We build converter stacks for rectifiers, motor drives and smelting supplies, and need a disc thyristor: a one-way power switch that is squeezed between two heat sinks.
The sinks, the clamp and the firing board already exist.

1. It must block 1,600 V in both directions until it is fired. It then carries 1,300 A mean in 50 Hz half-waves, and survives one 10 ms surge of 20 kA.
2. The sinks are its main terminals, and they reach 75 °C. They need two flat contact faces 26 ± 0.5 mm apart, on round ends 47 ± 0.5 mm across. Each face has a centre hole for a locating pin, 3.5 mm across and 1.8 to 2.5 mm deep.
3. The clamp presses with 24 kN.
4. The clamp bolts leave 85 mm clear. On the open side, plugged connectors may reach 55 mm from the centre.
5. It weighs at most 500 g, since fitters hold it in place with one hand.
6. Two leads run to M4 screws on the firing board, about 95 mm from the device's centre. Pulses reach 1 A. The leads must come off the device by hand, and must not be interchangeable there.
7. The cabinets are dusty. Between outside metal on the anode side and any on the cathode or gate side we need 15 mm along the surface and 10 mm through air.
8. It stays sealed for life, and is exchanged whole with hand tools.
9. We need 20,000 a year. This is a mid-priced product: cost matters, but a leaking device costs us more.
10. The maker is a power-semiconductor house with its own wafer line and furnaces. Its moulds are simple two-part tools without slides. Final assembly is by hand on a clean bench, where solder and flux are banned.

The designer's answer:

**Heat and current through two faces**

A half-wave of 1,300 A mean is 1,300 × π/2 = 2,040 A rms. I expect about 1.47 V across the device, so the loss is near 1,900 W. The sinks may be at 75 °C and silicon should stay below 125 °C, which leaves 50 K.

My first alternative is a wafer soldered to one base and cooled from that side. The anode path alone has 8 mm of copper boss, 2 mm of head and 2.4 mm of molybdenum. That is 8/(0.39 × 1,385) + 2/(0.39 × 1,735) + 2.4/(0.138 × 1,385) = 0.030 K/W. At 1,900 W it gives 57 K before any contact is counted, so a 10 mm base fails; a thinner one would still leave the second sink idle. The cathode side comes to about 0.028 K/W, and the two in parallel to 0.0145. With the dry contacts I allow 0.02 K/W, or 38 K. So both faces carry heat and current, and the clamp makes the contacts.

The stack is an anode pole of 10 mm, a molybdenum disc of 2.4, a silicon wafer of 0.5, silver foil of 0.2, a molybdenum washer of 0.9 and a cathode pole of 12: 26 mm in all. Copper directly on silicon would be simpler. Over a 21 mm radius and 100 K, though, copper outgrows silicon by about 14e-6 × 100 × 21 = 0.03 mm and would scrub it at every load cycle. Molybdenum cuts that to about 0.005 mm. The disc is alloyed to the wafer. The washer stays loose on a soft silver cup, which evens out the pressure.

The poles are oxygen-free copper, turned from bar, then lapped and nickel plated after brazing. Each has a 47 mm head and a 42 mm boss, and the shoulder between them takes a sheet ring.

**Firing the centre of the wafer**

The gate pad lies in the middle of the wafer, under the cathode pole, and the pole's outer centre belongs to the sink's pin. The gate wire therefore has to leave sideways. I give the pole a 7 mm pocket, 7.5 mm deep, and a 2.5 mm slot of the same depth right across the boss. The slot stops 1 mm short of the shoulder, so the brazed joint stays whole. The washer bridges the slot; without it a strip of the silver would have no metal pressing on it.

The slot costs area. The pole's inner face bears on the washer over about 1,150 mm², which gives 24,000/1,150 = 21 MPa and 2,040/1,150 = 1.8 A/mm². Annealed copper bears that.

A soldered gate joint is ruled out on the bench, and a rigid post would load the pad with every height error. I use a spring. A headed silver wire of 0.5 mm stands on the pad, and an alumina plunger presses on its head. The spring has 0.35 mm wire, a 2.65 mm mean diameter and three active coils, so its rate is 70,000 × 0.35⁴/(8 × 2.65³ × 3) = 2.35 N/mm. Closing the lid compresses it 1.5 mm, to about 3.5 N. An error of 0.1 mm in height changes that by only 0.24 N. A glass-filled PPS holder backs the spring in the pocket, and bought PTFE sleeving covers the wire along the slot.

**A wall that insulates and a seal that stays cool**

The wall is a fired alumina ring, 64.5 mm outside, 54.5 inside and 19 high. The gate leaves through it in a Kovar tube, whose expansion is close to alumina's. The tube is closed at its outer tip, so the wire's crimp needn't seal.

This tube sets the insulation, because it sits near cathode potential and lower than the cathode flange. From the lower end of the ceramic to the tube's collar is 13 mm. A plain wall would give about 14 mm along the surface, counting the end face, which is too little. Four rounded grooves below the collar add about 1 mm each and bring it to 18.

Copper and alumina expand differently. Over 100 K the two poles' 22 mm of copper grows 0.037 mm and the ceramic 0.013. Thin sheet rings take up the difference and keep the clamp's force out of the ceramic. All three are 0.5 mm copper: a beaded diaphragm at the anode, a flange on top of the ceramic and a stepped lid flange on the cathode pole. They are stamped, which suits 20,000 a year.

The last seam closes over a finished wafer. Furnace brazing, near 800 °C, would melt the wafer's aluminium and destroy its silicone. I press the two copper rims together cold, under nitrogen. That is why both rims are soft copper, with the weld land left bare of nickel.

**Holding the loose discs**

Silicone moulded round the wafer's bevelled edge insulates it, and its 42.4 mm bore centres the silver cup. A silicone locator ring stretches over this element and centres it in the ceramic with six lugs, each squeezed 0.35 mm. Its collar guides the cathode pole. A key on the collar enters the pole's slot, so the lid goes down only when the slot is also over the gate wire. Both the locator and the holder have their notches open along the mould's pull, so neither needs a slide.

**Leads that can't be swapped**

The cathode lead pushes onto a 4.8 × 0.5 mm tab to IEC 61210, which is part of the housing flange and costs no extra piece. The gate lead snaps onto the round 1.5 mm tube. The crimp that grips the wire inside leaves a 1.2 mm neck outside, and the socket's bead catches there. A flat receptacle and a round socket can't be exchanged. The connectors, M4 rings and 0.5 mm² PTFE-insulated leads are bought.

**Order of assembly**

The anode pole, diaphragm, ceramic, gate tube and housing flange are brazed in one furnace run, and the cathode pole and lid flange in another. Both halves are lapped, plated and leak-tested. The wafer is alloyed to its disc, bevelled and coated.

On the bench, the silver cup, washer and locator go onto the element, and the stack is pushed into the housing. The gate wire is threaded through plunger, spring, holder and sleeve, and bent. Its tail slides into the tube, the plunger's foot drops into the washer's hole, and the tube is crimped from outside. Then the lid goes on and the rim is welded. The leads come last.

**Check against the brief**

1. Blocking, current and surge: designed for 1,800 V, 1,500 A and 25 kA; to be tested. At 1,300 A I estimate the junction at 75 + 38 = 113 °C, also to be tested.
2. Faces and spacing: met, at 26 mm apart and 47 mm across the ends, of which 46.2 mm is flat inside the chamfer. The centre holes are 3.5 mm across and 2 mm deep to the start of the drill point.
3. Clamp force: met by calculation, with 21 MPa at the smallest contact; annealed copper yields at about 33 MPa or more.
4. Room: met. The flange is 75 mm across, and the longer connector ends 48.2 mm from the centre.
5. Mass: met, at about 450 g.
6. Leads: met for reach, with the rings 93 and 100 mm from the centre, for not being interchangeable, and for the 1 A pulses, which put 5 A/mm² on the 0.2 mm² inner wire. Pulling both off by hand is to be tested; I estimate about 28 N for the gate socket.
7. Insulation: met at the worst place, from the anode diaphragm to the gate tube, with about 18 mm along the surface and 13 mm through air.
8. Seal: not yet shown for life. Closed devices are to be leak-tested after the crimp and the weld, and again after load cycling. Exchange: met; pull the leads, slacken the clamp and lift the device off its pins.
9. Volume: the stamped, turned, moulded and fired pieces suit 20,000 a year. Cost: not costed; the pieces and the bench time have to be priced before release.
10. Maker's limits: met, with no slides in the moulds and no solder or flux on the bench.

Some weak spots stay open. The wafer is pressed less firmly under the slot; how much less must be worked out before release. One crimp sets both the wire's grip and the socket's neck, so its depth needs close control, within limits that trial crimps have yet to set. Inside, the surface path from bare anode metal to the gate tube is only about 8 mm by estimate, and it relies on clean silicone and dry nitrogen. If closed devices flash over there in the blocking test, the locator's skirt must be made longer.

design.py (build123d, millimetres) builds the pieces and their assembly, and ends with product, the parts list, where each made piece names the folder of its shop programs. Its other words: joins: how the copies of a body hold; flexible: thin and springy; order: each copy with the way it comes from, and how far; set: formed after fitting; part_of: the larger machine; in_place: wound, tied or threaded where it sits; carries: the load of its use; yearly: how many are made in a year; spec: the ratings, loads, sizes and flows of such a product; turn: leaves its place by turning; tools: tool points with their payload; harnesses: wires and cables with their ends, holds and runs, cut to length; fills: oil, gas, sand, potting or vacuum in a vessel, not drawn.

FILE: design.py
"""Press-pack disc thyristor, 1800 V 1500 A, standing on its anode, with gate and auxiliary cathode leads."""
from math import cos, radians, sin, tan

from build123d import *


# Poles: 47 mm disc class, 26 high, centre holes 3.5 for the heat sinks' pins
POLE_D, HEIGHT, POLE_CHAMFER = 47, 26, 0.4
CENTRE_D, CENTRE_DEPTH, CENTRE_SINK, DRILL_POINT = 3.5, 2, 4.5, 118
CATHODE_H, CATHODE_HEAD = 12, 3.5
ANODE_H, ANODE_HEAD = 10, 2
BOSS_D, BOSS_CHAMFER, SHOULDER_R = 42, 0.3, 0.2
POCKET_D, POCKET_MOUTH, POCKET_DEPTH, SLOT_W = 7, 9, 7.5, 2.5  # room for the gate contact

# Insulator
CERAMIC_D, CERAMIC_H = 64.5, 19
CERAMIC_BORE, CERAMIC_CHAMFER = 54.5, 0.3
RIBS, RIB_PITCH, RIB_R = 4, 2.9, 0.8
GROOVE_FIRST, GROOVE_W, GROOVE_R = 2.6, 1.9, 0.5
GATE_Z, GATE_ANGLE = 17, -30
GATE_HOLE, RECESS_D, RECESS_DEPTH = 1.65, 3.3, 0.5

# Flanges and diaphragm
SHEET, FORM_R = 0.5, 0.5
FLANGE_D, RIM_D, RIM_STEP, RIM_SLOPE = 75, 70, 0.4, 0.5
WELL_D, WELL_DEPTH, WELL_SLOPE = 55.5, 1.2, 0.3
SEAT_D, SEAT_BORE = 62, 56  # lands brazed to the ceramic
BEAD_DEPTH, BEAD_SLOPE = 0.9, 1.2  # the diaphragm's flexing fold
TAB_W, TAB_L, TAB_HOLE, TAB_HOLE_BACK, TAB_CHAMFER = 4.8, 6.5, 1.4, 3.2, 0.8  # IEC 61210 tab 4.8 x 0.5
TAB_BEVEL, COIN_L = 10, 1.1  # lead-in on both faces of the tab's nose

# Pressure stack
DISC_D, DISC_T = 49.7, 2.4
WAFER_D, WAFER_T = 48.5, 0.5
BEVEL_W, FORWARD_BEVEL, REVERSE_BEVEL = 2, 6, 30
PAD_D, AMPLIFIER_D, MOAT_W, MOAT_DEPTH = 4, 7.6, 0.5, 0.03
COAT_D, COAT_H, COAT_WRAP, COAT_R = 51.1, 1.8, 2.2, 0.5
STACK_BORE = BOSS_D + 0.4  # of the coating round the silver cup, and of the locator round the pole
FOIL, CUP_H, CUP_R = 0.2, 0.9, 0.6
WASHER_D, WASHER_T, WASHER_HOLE = 40.6, 0.9, 9

# Locator ring
LOCATOR_D, LOCATOR_WALL, LOCATOR_STRETCH, LOCATOR_R = 53.4, 1.5, 0.2, 0.5
LOCATOR_LEAD_IN, LOCATOR_END_PLAY = 1, 0.2
LUGS, LUG_R, LUG_SQUEEZE, LUG_LEAD_IN = 6, 1, 0.35, 0.7
KEY_W, KEY_L, KEY_LEAD_IN = 2.2, 4, 0.5

# Gate feedthrough
PIN_D, PIN_OUT, PIN_CHAMFER, COLLAR_D = 1.5, 2.75, 0.25, 3
NECK_D, NECK_W, NECK_BACK = 1.2, 0.6, 1.5  # the crimp on the gate wire, behind the pin's tip
TUBE_L, TUBE_BORE, TUBE_DEPTH, TUBE_MOUTH = 8, 0.8, 7.4, 1.1

# Sprung gate contact
WIRE_D, HEAD_D, HEAD_H, WIRE_BEND = 0.5, 1, 0.3, 1.2
WIRE_Z, JOG_X, JOG_ANGLE, END_GAP = 20.4, 5, 45, 0.2
SLEEVE_D, SLEEVE_BORE = 1.1, 0.6
PLUNGER_D, PLUNGER_BORE, PLUNGER_H, PLUNGER_CHAMFER = 4.6, 0.6, 4.5, 0.15
FOOT_D, FOOT_H, SPRING_BORE, SPRING_SEAT = WASHER_HOLE - 0.4, 0.7, 3.2, 2.1
SPRING_D, SPRING_WIRE, SPRING_COILS, SPRING_FREE, SPRING_FITTED = 3, 0.35, 3, 4.4, 2.9
HOLDER_D, HOLDER_H, HOLDER_BORE, HOLDER_CHAMFER, DRAFT = 6.8, 7, 4.8, 0.8, 0.5
NOTCH_W, NOTCH_DEPTH = 1.4, 3.5

# Bought lead ends
FLAT_W, FLAT_L, FLAT_T, FLAT_R, FLAT_GAP, FLAT_NECK = 5.6, 6.4, 0.3, 0.7, 0.42, 0.5  # receptacle for the IEC 61210 tab
SOCKET_BORE, SOCKET_L, SOCKET_GRIP, LEAF_L, SLIT_W = 1.43, 5.7, 2.5, 5.1, 0.4  # socket for the gate pin
DETENT_W, DETENT_H, DETENT_FLANK, HOOD_T, HOOD_ENTRY = 0.4, 0.11, 65, 0.1, 1.55
CRIMP_D, CRIMP_L, LEAD_D, BOOT_WALL = 2.1, 4, 1.35, 0.3
RING_D, RING_HOLE, RING_T, RING_NECK, RING_REACH = 6.2, 4.3, 0.75, 2.8, 5  # narrow ring for an M4 screw
RING_BARREL_D, RING_BARREL_L, RING_BARREL_X, RING_DROP = 3.3, 4.8, 4.5, 1.5
RING_SLEEVE_D, RING_SLEEVE_L, RING_SLEEVE_R = 4.8, 10, 0.5

# Levels and places
CERAMIC_Z = ANODE_HEAD + SHEET
FLANGE_Z = CERAMIC_Z + CERAMIC_H
LID_Z = HEIGHT - CATHODE_HEAD - SHEET
TAB_Z = LID_Z + WELL_DEPTH + RIM_STEP - SHEET
WAFER_Z = ANODE_H + DISC_T
PAD_Z = WAFER_Z + WAFER_T
SHELF_Z = WAFER_Z + COAT_H
SPRING_Z = PAD_Z + HEAD_H + SPRING_SEAT
POCKET_Z = HEIGHT - CATHODE_H + POCKET_DEPTH
HOLDER_Z = POCKET_Z - HOLDER_H
TUBE_X = CERAMIC_D / 2 + PIN_OUT - TUBE_L
COLLAR_AT = TUBE_L - PIN_OUT - RECESS_DEPTH
WIRE_END = TUBE_X + TUBE_DEPTH - END_GAP
SOCKET_X = TUBE_X + TUBE_L - SOCKET_GRIP
TAB_HOLE_X = FLANGE_D / 2 + TAB_L - TAB_HOLE_BACK
FLAT_X, FLAT_Z = FLANGE_D / 2 + FLAT_T, TAB_Z - FLAT_T + CRIMP_D / 2
GATE = Rot(Z=GATE_ANGLE)
RINGS = [Pos(99.5, 13, 3.5) * Rot(Z=160) * Rot(X=-70), Pos(93, -1.5, 2.5) * Rot(Z=132) * Rot(X=-20)]

# Undersides of the pressed rings, (radius, height) from the hole outward
HOLE_R = BOSS_D / 2 + SHOULDER_R
FLANGE_RISE = TAB_Z - RIM_STEP - FLANGE_Z
LID_PATH = [(HOLE_R, 0), (WELL_D / 2 - WELL_SLOPE / 2, 0), (WELL_D / 2 + WELL_SLOPE / 2, WELL_DEPTH), (RIM_D / 2, WELL_DEPTH),
            (RIM_D / 2 + RIM_SLOPE, WELL_DEPTH + RIM_STEP), (FLANGE_D / 2, WELL_DEPTH + RIM_STEP)]
FLANGE_PATH = [(SEAT_BORE / 2, 0), (SEAT_D / 2, 0), (SEAT_D / 2 + FLANGE_RISE, FLANGE_RISE), (RIM_D / 2 + SHEET / 2, FLANGE_RISE),
               (RIM_D / 2 + SHEET / 2 + RIM_SLOPE, FLANGE_RISE + RIM_STEP), (FLANGE_D / 2, FLANGE_RISE + RIM_STEP)]
DIAPHRAGM_PATH = [(HOLE_R, 0), (POLE_D / 2 + SHEET, 0), (POLE_D / 2 + SHEET + BEAD_SLOPE, -BEAD_DEPTH),
                  (SEAT_BORE / 2 - BEAD_SLOPE, -BEAD_DEPTH), (SEAT_BORE / 2, 0), (SEAT_D / 2, 0)]


def on_gate(x):
    """The place at radius x on the gate's axis, with Z pointing outward."""
    return GATE * Pos(x, 0, GATE_Z) * Rot(Y=90)


def ring(d, bore, height):
    with BuildPart() as part:
        with BuildSketch():
            Circle(d / 2)
            if bore:
                Circle(bore / 2, mode=Mode.SUBTRACT)
        extrude(amount=height)
    return part.part


def pressed_ring(path):
    with BuildPart() as part:
        with BuildSketch(Plane.XZ):
            with BuildLine():
                FilletPolyline(*[(r, z + SHEET / 2) for r, z in path], radius=FORM_R + SHEET / 2)
            trace(line_width=SHEET)
        revolve(axis=Axis.Z)
    return part.part


def pole(height, head):
    """A pole with its outer face on z = 0; the shoulder behind the head takes the braze."""
    point = CENTRE_D / 2 / tan(radians(DRILL_POINT / 2))
    with BuildPart() as part:
        with BuildSketch():
            Circle(POLE_D / 2)
        extrude(amount=head)
        with BuildSketch():
            Circle(BOSS_D / 2)
        extrude(amount=height)
        fillet(part.edges().filter_by(GeomType.CIRCLE).group_by(Axis.Z)[1].sort_by(SortBy.RADIUS)[0], SHOULDER_R)
        chamfer(part.edges().sort_by(Axis.Z)[0], POLE_CHAMFER)
        chamfer(part.edges().sort_by(Axis.Z)[-1], BOSS_CHAMFER)
        with BuildSketch(Plane.XZ):
            Polygon((0, 0), (CENTRE_SINK / 2, 0), (CENTRE_D / 2, (CENTRE_SINK - CENTRE_D) / 2),
                    (CENTRE_D / 2, CENTRE_DEPTH), (0, CENTRE_DEPTH + point), align=None)
        revolve(axis=Axis.Z, mode=Mode.SUBTRACT)
    return part.part


def make_anode_pole():
    return pole(ANODE_H, ANODE_HEAD)


def make_cathode_pole():
    with BuildPart() as part:
        add(pole(CATHODE_H, CATHODE_HEAD))
        with Locations((0, 0, CATHODE_H)):
            CounterSinkHole(POCKET_D / 2, POCKET_MOUTH / 2, POCKET_DEPTH, counter_sink_angle=90)
        with BuildSketch(Plane.XY.offset(CATHODE_H)):  # one half of the slot takes the gate wire, the other the locator's key
            Rectangle(POLE_D, SLOT_W)
        extrude(amount=-POCKET_DEPTH, mode=Mode.SUBTRACT)
    return part.part


def make_insulator(gate_hole=GATE_HOLE):
    with BuildPart() as part:
        with BuildSketch(Plane.XZ) as wall:
            with Locations((CERAMIC_BORE / 2, 0)):
                Rectangle((CERAMIC_D - CERAMIC_BORE) / 2, CERAMIC_H, align=Align.MIN)
            with Locations(*[(CERAMIC_D / 2, GROOVE_FIRST + i * RIB_PITCH) for i in range(RIBS)]):
                Polygon((0, -GROOVE_W / 2), (0, GROOVE_W / 2), (-GROOVE_W * cos(radians(30)), 0), align=None, mode=Mode.SUBTRACT)
            fillet(wall.vertices().group_by(Axis.X)[1], GROOVE_R)
            fillet(wall.vertices().group_by(Axis.X)[-1], RIB_R)
            chamfer(wall.vertices().group_by(Axis.X)[0], CERAMIC_CHAMFER)
        revolve(axis=Axis.Z)
        with Locations(Pos(Z=-CERAMIC_Z) * on_gate(CERAMIC_D / 2)):
            CounterBoreHole(gate_hole / 2, RECESS_D / 2, RECESS_DEPTH, depth=TUBE_L)
    return part.part


def make_anode_diaphragm():
    return pressed_ring(DIAPHRAGM_PATH)


def make_lid_flange():
    return pressed_ring(LID_PATH)


def tab_bevels():
    """The two wedges that coin the tab's nose; they run out beyond its end."""
    with BuildPart() as part:
        with BuildSketch(Plane.XZ.shift_origin((FLANGE_D / 2 + TAB_L - TAB_CHAMFER, 0, TAB_Z - FLANGE_Z + SHEET / 2))):
            Polygon((0, SHEET / 2), (COIN_L, SHEET / 2 - COIN_L * tan(radians(TAB_BEVEL))), (COIN_L, SHEET / 2), align=None)
            mirror(about=Plane.XZ)
        extrude(amount=TAB_W / 2, both=True)
    return part.part


def make_housing_flange():
    with BuildPart() as part:
        add(pressed_ring(FLANGE_PATH))
        with BuildSketch(Plane.XY.offset(TAB_Z - FLANGE_Z)) as tab:
            with Locations((FLANGE_D / 2 + TAB_L, 0)):
                Rectangle(TAB_L + SHEET, TAB_W, align=(Align.MAX, Align.CENTER))
            chamfer(tab.vertices().group_by(Axis.X)[-1], TAB_CHAMFER)
            with Locations((TAB_HOLE_X, 0)):
                Circle(TAB_HOLE / 2, mode=Mode.SUBTRACT)
        extrude(amount=SHEET)
        add(tab_bevels(), mode=Mode.SUBTRACT)
    return part.part


def gate_tube_blank():
    """Open to the cavity and closed at its tip; the collar seats in the insulator's recess."""
    point = TUBE_BORE / 2 / tan(radians(DRILL_POINT / 2))
    with BuildPart() as part:
        with BuildSketch():
            Circle(PIN_D / 2)
        extrude(amount=TUBE_L)
        chamfer(part.edges().sort_by(Axis.Z)[-1], PIN_CHAMFER)
        with BuildSketch(Plane.XY.offset(COLLAR_AT)):
            Circle(COLLAR_D / 2)
        extrude(amount=RECESS_DEPTH)
        with BuildSketch(Plane.XZ):
            Polygon((0, 0), (TUBE_MOUTH / 2, 0), (TUBE_BORE / 2, (TUBE_MOUTH - TUBE_BORE) / 2),
                    (TUBE_BORE / 2, TUBE_DEPTH), (0, TUBE_DEPTH + point), align=None)
        revolve(axis=Axis.Z, mode=Mode.SUBTRACT)
    return part.part


def make_gate_tube():
    """Crimped all round onto the gate wire; the lead's socket catches in the neck that this leaves."""
    with BuildPart() as part:
        add(gate_tube_blank())
        with BuildSketch(Plane.XZ.shift_origin((0, 0, TUBE_L - NECK_BACK))):
            Polygon((TUBE_BORE / 2, -NECK_W), (TUBE_BORE / 2, NECK_W), (WIRE_D / 2, NECK_W / 2), (WIRE_D / 2, -NECK_W / 2), align=None)
        revolve(axis=Axis.Z)
        with Locations((0, 0, TUBE_L - NECK_BACK - NECK_W / 2)):
            add(ring(PIN_D, NECK_D, NECK_W), mode=Mode.SUBTRACT)
    return part.part


def make_anode_disc():
    return ring(DISC_D, 0, DISC_T)


def wafer_edge():
    """(radius, height) from the anode face up: steep through the reverse junction, shallow through the forward one."""
    knee_z = WAFER_T - BEVEL_W * tan(radians(FORWARD_BEVEL))
    knee_r = WAFER_D / 2 - knee_z / tan(radians(REVERSE_BEVEL))
    return [(WAFER_D / 2, 0), (knee_r, knee_z), (knee_r - BEVEL_W, WAFER_T)]


def make_wafer():
    with BuildPart() as part:
        with BuildSketch(Plane.XZ):
            Polygon((0, 0), *wafer_edge(), (0, WAFER_T), align=None)
            with Locations((PAD_D / 2, WAFER_T), (AMPLIFIER_D / 2, WAFER_T)):  # moats part gate pad, amplifying gate and cathode
                Rectangle(MOAT_W, MOAT_DEPTH, align=(Align.MIN, Align.MAX), mode=Mode.SUBTRACT)
        revolve(axis=Axis.Z)
    return part.part


def make_edge_coating():
    """Covers both bevels and the disc's flank; its bore centres the silver cup."""
    with BuildPart() as part:
        with Locations((0, 0, -COAT_WRAP)):
            add(ring(COAT_D, STACK_BORE, COAT_WRAP + COAT_H))
        fillet(part.edges().group_by(Axis.Z)[-1], COAT_R)
        add([make_wafer(), Pos(Z=-DISC_T) * make_anode_disc()], mode=Mode.SUBTRACT)
    return part.part


def make_soft_washer():
    with BuildPart() as part:
        with BuildSketch():
            Circle(BOSS_D / 2)
        extrude(amount=CUP_H)
        fillet(part.edges().sort_by(Axis.Z)[0], CUP_R)
        offset(amount=-FOIL, openings=part.faces().sort_by(Axis.Z)[-1])
        Hole(WASHER_HOLE / 2)
    return part.part


def make_cathode_washer():
    return ring(WASHER_D, WASHER_HOLE, WASHER_T)


def make_locator_ring():
    """A closed skirt grips the element, a shelf covers its edge, and a collar that reaches the lid guides the cathode pole."""
    bore, skirt, outside = STACK_BORE / 2, (COAT_D - LOCATOR_STRETCH) / 2, LOCATOR_D / 2
    foot, top, key_h = -COAT_H - COAT_WRAP, LID_Z - LOCATOR_END_PLAY - SHELF_Z, POCKET_Z - LOCATOR_END_PLAY - SHELF_Z
    with BuildPart() as lug:
        Cylinder(LUG_R, LOCATOR_WALL - foot, align=(Align.MAX, Align.CENTER, Align.MIN))
        chamfer(lug.edges().sort_by(Axis.Z)[0], LUG_LEAD_IN)
    with BuildPart() as part:
        with BuildSketch(Plane.XZ) as section:
            Polygon((skirt, foot), (outside, foot), (outside, LOCATOR_WALL), (bore + LOCATOR_WALL, LOCATOR_WALL),
                    (bore + LOCATOR_WALL, top), (bore, top), (bore, 0), (skirt, 0), align=None)
            corners = section.vertices().group_by(Axis.X)
            fillet([corners[1].sort_by(Axis.Y)[0], corners[2].sort_by(Axis.Y)[-1]], LOCATOR_R)
            chamfer(section.vertices().group_by(Axis.Y)[-1].sort_by(Axis.X)[0], LOCATOR_LEAD_IN)
        revolve(axis=Axis.Z)
        with Locations((0, 0, foot)):  # lugs press on the as-fired bore, and let the gas pass between them
            with PolarLocations(CERAMIC_BORE / 2 + LUG_SQUEEZE, LUGS, start_angle=180 / LUGS):
                add(lug.part)
        with BuildSketch(Plane.YZ.offset(KEY_L - bore)) as key:  # the lid goes down only with its slot over this key
            Rectangle(KEY_W, key_h, align=(Align.CENTER, Align.MIN))
            chamfer(key.vertices().group_by(Axis.Y)[-1], KEY_LEAD_IN)
        extrude(amount=-KEY_L - LOCATOR_LEAD_IN)
        with BuildSketch(Plane.YZ):  # the notch holds the gate wire in line with the key
            SlotCenterPoint((0, top), (0, GATE_Z - SHELF_Z), NOTCH_W)
        extrude(amount=outside, mode=Mode.SUBTRACT)
    return part.part


def make_gate_holder():
    seat, slope = SPRING_Z + SPRING_FITTED - HOLDER_Z, tan(radians(DRAFT))
    with BuildPart() as part:
        with BuildSketch(Plane.XZ) as section:
            Polygon((0, seat), (HOLDER_BORE / 2, seat), (HOLDER_BORE / 2 + seat * slope, 0), (HOLDER_D / 2, 0),
                    (HOLDER_D / 2 - HOLDER_H * slope, HOLDER_H), (0, HOLDER_H), align=None)
            chamfer(section.vertices().group_by(Axis.Y)[-1].sort_by(Axis.X)[-1], HOLDER_CHAMFER)
        revolve(axis=Axis.Z)
        with BuildSketch(Plane.XY.offset(HOLDER_H)):  # the notch lets the wire follow the plunger
            SlotCenterPoint((HOLDER_D / 2, 0), (0, 0), NOTCH_W)
        extrude(amount=-NOTCH_DEPTH, mode=Mode.SUBTRACT)
    return part.part


def make_gate_spring():
    return ring(SPRING_D, SPRING_D - 2 * SPRING_WIRE, SPRING_FITTED)


def make_plunger():
    """The foot stands in the cathode washer's hole and centres the contact while the lid is off."""
    with BuildPart() as part:
        with BuildSketch():
            Circle(FOOT_D / 2)
        extrude(amount=FOOT_H)
        with BuildSketch():
            Circle(PLUNGER_D / 2)
        extrude(amount=PLUNGER_H)
        rims = part.edges().filter_by(GeomType.CIRCLE)
        chamfer(rims.group_by(SortBy.RADIUS)[0] + rims.group_by(Axis.Z)[0], PLUNGER_CHAMFER)
        with Locations((0, 0, PLUNGER_H)):
            CounterBoreHole(PLUNGER_BORE / 2, SPRING_BORE / 2, PLUNGER_H - SPRING_SEAT)
    return part.part


def gate_run(d, bore, start_z, end_x):
    """Up from the gate pad, out of the holder, down to the feedthrough's axis and along the pole's slot."""
    high, low = WIRE_Z - PAD_Z, GATE_Z - PAD_Z
    with BuildPart() as part:
        with BuildLine(Plane.XZ):
            FilletPolyline((0, start_z - PAD_Z), (0, high), (JOG_X, high),
                           (JOG_X + (high - low) / tan(radians(JOG_ANGLE)), low), (end_x, low), radius=WIRE_BEND)
        with BuildSketch(Plane.XY.offset(start_z - PAD_Z)):
            Circle(d / 2)
            if bore:
                Circle(bore / 2, mode=Mode.SUBTRACT)
        sweep()
    return part.part


def make_gate_wire():
    with BuildPart() as part:
        add(gate_run(WIRE_D, 0, PAD_Z, WIRE_END))
        with BuildSketch():
            Circle(HEAD_D / 2)
        extrude(amount=HEAD_H)
    return part.part


def make_wire_sleeve():
    return gate_run(SLEEVE_D, SLEEVE_BORE, SPRING_Z, TUBE_X - END_GAP)


def make_flat_receptacle():
    """The lead's axis is X. Two rolled lips press the tab onto the floor, whose dimple catches in the tab's hole."""
    floor = FLAT_T - CRIMP_D / 2
    with BuildPart() as part:
        with BuildSketch(Plane.YZ):
            RectangleRounded(FLAT_W, CRIMP_D, FLAT_R)
            Rectangle(FLAT_W - 2 * FLAT_T, CRIMP_D - 2 * FLAT_T, mode=Mode.SUBTRACT)
            with Locations((0, CRIMP_D / 2)):
                for width, mode in ((TAB_W / 2, Mode.ADD), (TAB_W / 2 - 2 * FLAT_T, Mode.SUBTRACT)):
                    Rectangle(width, CRIMP_D - FLAT_T - FLAT_GAP, align=(Align.CENTER, Align.MAX), mode=mode)
        extrude(amount=FLAT_L)
        with Locations((TAB_HOLE_X - FLAT_X, 0, floor)):
            Cone(TAB_HOLE / 2, TAB_HOLE / 4, FLAT_T)
        with Locations((FLAT_L, 0, floor - FLAT_T / 2)):
            Box(CRIMP_L, LEAD_D, FLAT_T)
        with Locations(Pos(X=FLAT_L + FLAT_NECK) * Rot(Y=90)):
            add(ring(LEAD_D + 2 * FLAT_T, LEAD_D, CRIMP_L - FLAT_NECK))
    return part.part


def make_receptacle_sleeve():
    with BuildPart() as part:
        for wall, mode in ((BOOT_WALL, Mode.ADD), (0, Mode.SUBTRACT)):
            for x, width in ((0, FLAT_W), (FLAT_L, FLAT_W), (FLAT_L + CRIMP_L, CRIMP_D)):
                with BuildSketch(Plane.YZ.offset(x)):
                    RectangleRounded(width + 2 * wall, CRIMP_D + 2 * wall, FLAT_R + wall)
            loft(ruled=True, mode=mode)
    return part.part


def make_gate_socket():
    """Four leaves, whose bead snaps into the gate pin's neck, in a hood that keeps them from being levered open."""
    hood = CRIMP_D + 2 * BOOT_WALL
    with BuildPart() as part:
        with Locations((0, 0, SOCKET_L - LEAF_L)):
            add(ring(CRIMP_D, SOCKET_BORE, LEAF_L))
        with BuildSketch(Plane.ZY):
            with Locations((SOCKET_GRIP - NECK_BACK, -SOCKET_BORE / 2)):
                Trapezoid(DETENT_W, DETENT_H, DETENT_FLANK, align=(Align.CENTER, Align.MIN))
        revolve(axis=Axis.Z)
        with BuildSketch():
            Rectangle(hood, SLIT_W)
            Rectangle(SLIT_W, hood)
        extrude(amount=SOCKET_L, mode=Mode.SUBTRACT)
        add([ring(hood, HOOD_ENTRY, HOOD_T), ring(hood, hood - 2 * HOOD_T, SOCKET_L)])
        with Locations((0, 0, SOCKET_L - HOOD_T)):
            add([ring(hood, LEAD_D, HOOD_T), ring(CRIMP_D, LEAD_D, HOOD_T + CRIMP_L)])
    return part.part


def make_socket_sleeve():
    return ring(CRIMP_D + 2 * BOOT_WALL, CRIMP_D, CRIMP_L)


def make_ring_terminal():
    """The barrel lies along X, the screw's axis on Z."""
    with BuildPart() as part:
        with BuildSketch(Plane.XY.offset(-RING_DROP)) as tongue:
            Circle(RING_D / 2)
            Rectangle(RING_REACH, RING_NECK, align=(Align.MIN, Align.CENTER))
            fillet(tongue.vertices().group_by(Axis.X)[-2], RING_NECK / 2)
            Circle(RING_HOLE / 2, mode=Mode.SUBTRACT)
        extrude(amount=RING_T)
        with Locations(Pos(X=RING_BARREL_X) * Rot(Y=90)):
            add(ring(RING_BARREL_D, RING_BARREL_D - 2 * RING_T, RING_BARREL_L))
    return part.part


def make_ring_sleeve():
    with BuildPart() as part:
        with BuildSketch(Plane.YZ.offset(RING_REACH)):
            Circle(RING_SLEEVE_D / 2)
            Circle(RING_BARREL_D / 2, mode=Mode.SUBTRACT)
        extrude(amount=RING_SLEEVE_L)
        fillet(part.edges().filter_by(GeomType.CIRCLE).group_by(SortBy.RADIUS)[-1], RING_SLEEVE_R)
    return part.part


if __name__ == "__main__":
    ring_terminal, ring_sleeve = make_ring_terminal(), make_ring_sleeve()
    assembly = Compound(children=[
        Location() * make_anode_pole(),  # Anode pole-1
        Pos(Z=ANODE_HEAD) * make_anode_diaphragm(),  # Anode diaphragm-1
        Pos(Z=CERAMIC_Z) * make_insulator(),  # Insulator-1
        Pos(Z=FLANGE_Z) * make_housing_flange(),  # Housing flange-1
        on_gate(TUBE_X) * make_gate_tube(),  # Gate tube-1
        Pos(Z=ANODE_H) * make_anode_disc(),  # Anode disc-1
        Pos(Z=WAFER_Z) * make_wafer(),  # Wafer-1
        Pos(Z=WAFER_Z) * make_edge_coating(),  # Edge coating-1
        Pos(Z=PAD_Z) * make_soft_washer(),  # Soft washer-1
        Pos(Z=PAD_Z + FOIL) * make_cathode_washer(),  # Cathode washer-1
        GATE * Pos(Z=SHELF_Z) * make_locator_ring(),  # Locator ring-1
        GATE * Pos(Z=PAD_Z) * make_gate_wire(),  # Gate wire-1
        GATE * Pos(Z=PAD_Z) * make_wire_sleeve(),  # Wire sleeve-1
        Pos(Z=PAD_Z + HEAD_H) * make_plunger(),  # Plunger-1
        Pos(Z=SPRING_Z) * make_gate_spring(),  # Gate spring-1
        GATE * Pos(Z=HOLDER_Z) * make_gate_holder(),  # Gate holder-1
        GATE * Pos(Z=HEIGHT) * Rot(X=180) * make_cathode_pole(),  # Cathode pole-1
        Pos(Z=LID_Z) * make_lid_flange(),  # Lid flange-1
        Pos(FLAT_X, 0, FLAT_Z) * make_flat_receptacle(),  # Flat receptacle-1
        Pos(FLAT_X, 0, FLAT_Z) * make_receptacle_sleeve(),  # Receptacle sleeve-1
        on_gate(SOCKET_X) * make_gate_socket(),  # Gate socket-1
        on_gate(SOCKET_X + SOCKET_L) * make_socket_sleeve(),  # Socket sleeve-1
        *[place * ring_terminal for place in RINGS],  # Ring terminal
        *[place * ring_sleeve for place in RINGS],  # Ring sleeve
    ])

UP = [0, 0, 1]
OUTWARD = [cos(radians(GATE_ANGLE)), sin(radians(GATE_ANGLE)), 0]
ACROSS = [-OUTWARD[1], OUTWARD[0], 0]
GATE_TILT = 2.2  # lifts the plunger over the washer while the wire slides into the tube
RECEPTACLE = "insulated flat push-on receptacle 4.8 x 0.5, 0.5 mm2"
SOCKET = "insulated snap-on crimp socket for a 1.5 mm grooved pin, 0.5 mm2"
RING = "narrow crimp ring terminal M4, red, 0.5-1.5 mm2"


def ring_end(n):
    place = RINGS[n - 1]
    return {"on": f"Ring terminal-{n}", "drawn": f"Ring sleeve-{n}", "by": "ring M4",
            "at": list((place * Pos(X=RING_REACH + RING_SLEEVE_L)).position), "out": list(place.x_axis.direction)}


product = {
    "name": "Press-pack disc thyristor",
    "yearly": 20000,
    "pieces": {
        "Anode pole": {"folder": "anode_pole", "material": "copper OFHC", "finish": "nickel"},
        "Cathode pole": {"folder": "cathode_pole", "material": "copper OFHC", "finish": "nickel"},
        "Insulator": {"folder": "insulator", "material": "ceramic Al2O3", "finish": "#c4c5c3 ceramic"},
        "Anode diaphragm": {"folder": "anode_diaphragm", "material": "copper OFHC", "finish": "nickel"},
        "Housing flange": {"folder": "housing_flange", "material": "copper OFHC", "finish": "nickel"},
        "Lid flange": {"folder": "lid_flange", "material": "copper OFHC", "finish": "nickel"},
        "Gate tube": {"folder": "gate_tube", "material": "nickel alloy Kovar", "finish": "nickel", "set": True},
        "Anode disc": {"folder": "anode_disc", "material": "molybdenum", "finish": "molybdenum"},
        "Wafer": {"folder": "wafer", "material": "crystal silicon", "finish": "aluminium"},
        "Edge coating": {"folder": "edge_coating", "material": "silicone", "finish": "green rubber"},
        "Soft washer": {"folder": "soft_washer", "material": "fine silver", "finish": "silver"},
        "Cathode washer": {"folder": "cathode_washer", "material": "molybdenum", "finish": "molybdenum"},
        "Locator ring": {"folder": "locator_ring", "material": "silicone", "finish": "red rubber"},
        "Gate holder": {"folder": "gate_holder", "material": "PPS-GF40", "finish": "brown plastic"},
        "Gate spring": {"folder": "gate_spring", "material": "stainless steel 304", "finish": "stainless steel"},
        "Plunger": {"folder": "plunger", "material": "ceramic Al2O3", "finish": "white ceramic"},
        "Gate wire": {"folder": "gate_wire", "material": "fine silver", "finish": "silver"},
        "Wire sleeve": {"bought": "PTFE sleeving 0.6 x 0.25 wall, cut to length", "material": "PTFE", "finish": "yellow plastic", "grams": 0.05, "flexible": True},
        "Flat receptacle": {"bought": RECEPTACLE, "material": "brass, tinned", "finish": "tin", "grams": 0.26, "flexible": True},
        "Receptacle sleeve": {"bought": RECEPTACLE, "material": "PVDF", "finish": "#ddd6d2 plastic", "grams": 0.08},  # translucent
        "Gate socket": {"bought": SOCKET, "material": "phosphor bronze, tinned", "finish": "tin", "grams": 0.17, "flexible": True},
        "Socket sleeve": {"bought": SOCKET, "material": "PVDF", "finish": "white plastic", "grams": 0.02},
        "Ring terminal": {"bought": RING, "material": "copper, tinned", "finish": "tin", "grams": 0.4},
        "Ring sleeve": {"bought": RING, "material": "PVC", "finish": "#a51c2c plastic", "grams": 0.12},
    },
    "joins": [
        # Furnace brazes; the silver-copper filler rings that melt into them are not drawn
        ["Gate tube-1", "Insulator-1", "braze"],
        ["Anode diaphragm-1", "Anode pole-1", "braze"],
        ["Anode diaphragm-1", "Insulator-1", "braze"],
        ["Housing flange-1", "Insulator-1", "braze"],
        ["Lid flange-1", "Cathode pole-1", "braze"],
        ["Wafer-1", "Anode disc-1", "braze"],  # alloyed with aluminium foil in a furnace run of its own
        ["Edge coating-1", "Wafer-1", "overmould"],
        ["Edge coating-1", "Anode disc-1", "overmould"],
        # Loose discs, which the heat sinks' clamp squeezes between the poles
        ["Anode disc-1", "Anode pole-1", "rests"],
        ["Soft washer-1", "Wafer-1", "rests"],
        ["Cathode washer-1", "Soft washer-1", "rests"],
        # Gate connection, closing seam and push-on contacts
        ["Gate tube-1", "Gate wire-1", "crimp"],  # from outside, so that no solder or flux enters the capsule
        ["Lid flange-1", "Housing flange-1", "weld"],  # copper to bare copper, cold pressure welded under nitrogen; the rim thins
        ["Flat receptacle-1", "Housing flange-1", "clamp"],
        ["Gate socket-1", "Gate tube-1", "clamp"],
    ],
    "order": [
        {"group": "housing", "steps": [  # centred in a carbon jig for the furnace
            {"put": ["Anode pole-1"]},
            {"put": ["Anode diaphragm-1"], "from": UP, "travel": 15},
            {"put": ["Insulator-1"], "from": UP, "travel": 15},
            {"put": ["Gate tube-1"], "from": OUTWARD, "travel": 15},
            {"put": ["Housing flange-1"], "from": UP, "travel": 10}]},
        {"group": "lid", "steps": [
            {"put": ["Lid flange-1"]},
            {"put": ["Cathode pole-1"], "from": UP, "travel": 15}]},
        {"group": "element", "steps": [
            {"put": ["Anode disc-1"]},
            {"put": ["Wafer-1"], "from": UP, "travel": 5},
            {"put": ["Edge coating-1"], "from": UP, "travel": 5}]},
        {"group": "stack", "steps": [
            {"put": ["@element"]},
            {"put": ["Soft washer-1"], "from": UP, "travel": 5},
            {"put": ["Cathode washer-1"], "from": UP, "travel": 5},
            {"put": ["Locator ring-1"], "from": UP, "travel": 10}]},
        {"group": "gate contact", "steps": [
            {"put": ["Plunger-1"]},
            {"put": ["Gate spring-1"], "from": UP, "travel": 8},
            {"put": ["Gate holder-1"], "from": UP, "travel": 10},
            {"put": ["Gate wire-1"], "in_place": "threaded"},  # headed and still straight, tail first; bent once it is sleeved
            {"put": ["Wire sleeve-1"], "in_place": "threaded"}]},
        {"put": ["@housing"]},
        {"put": ["@stack"], "from": UP, "travel": 20},  # notch toward the gate tube
        {"put": ["@gate contact"], "turn": {"at": list(on_gate(TUBE_X + TUBE_L / 2).position), "axis": ACROSS, "angle": GATE_TILT},
         "path": [list((GATE * Rot(Y=GATE_TILT) * Pos(X=-TUBE_L)).position), [0, 0, 20]]},
        {"put": ["@lid"], "from": UP, "travel": 20},  # turned until its slot drops over the key
        {"put": ["Flat receptacle-1", "Receptacle sleeve-1"], "from": [1, 0, 0], "travel": 10},
        {"put": ["Gate socket-1", "Socket sleeve-1"], "from": OUTWARD, "travel": 15},
        {"put": ["Ring terminal-1", "Ring sleeve-1"], "from": UP, "travel": 30},
        {"put": ["Ring terminal-2", "Ring sleeve-2"], "from": UP, "travel": 30},
    ],
    "harnesses": [
        {"name": "Cathode lead",
         "ends": {"tab": {"on": "Housing flange-1", "drawn": "Flat receptacle-1", "by": "spade 4.8",
                          "at": [FLAT_X + FLAT_L + CRIMP_L, 0, FLAT_Z], "out": [1, 0, 0]},
                  "ring": ring_end(1)},
         "runs": [["tab", 48, [70, 13, 12], "ring"]],
         "wires": [["K", "tab.1", "ring.1", "AWG20 PTFE red", 1]]},
        {"name": "Gate lead",
         "ends": {"pin": {"on": "Gate tube-1", "drawn": "Gate socket-1", "by": "bullet",  # a 1.5 mm pin socket
                          "at": list(on_gate(SOCKET_X + SOCKET_L + CRIMP_L).position), "out": OUTWARD},
                  "ring": ring_end(2)},
         "runs": [["pin", 68, [66, 6, 16], "ring"]],
         "wires": [["G", "pin.1", "ring.1", "AWG20 PTFE white", 1]]},
    ],
    "part_of": "converter stack with heat sinks and clamp",
    "carries": [{"on": ["Cathode pole-1"], "newtons": 24000}],
    "fills": [{"in": "Insulator-1", "of": "nitrogen", "litres": 0.013}],
    "spec": {"mates": [["Anode pole-1", "disc 47"], ["Cathode pole-1", "disc 47"], ["Ring terminal-1", "lug M4"], ["Ring terminal-2", "lug M4"]],
             "swap": {"pull": UP, "grip": "Insulator-1", "release": "heat sink clamp", "live": False, "tools": True},
             "volts": 1800, "amps": 1500, "hz": 50, "ka": 25, "watts_lost": 2200, "cooling": "heat sinks on both poles",
             "size": [None, FLANGE_D, HEIGHT], "grams": 450},
}
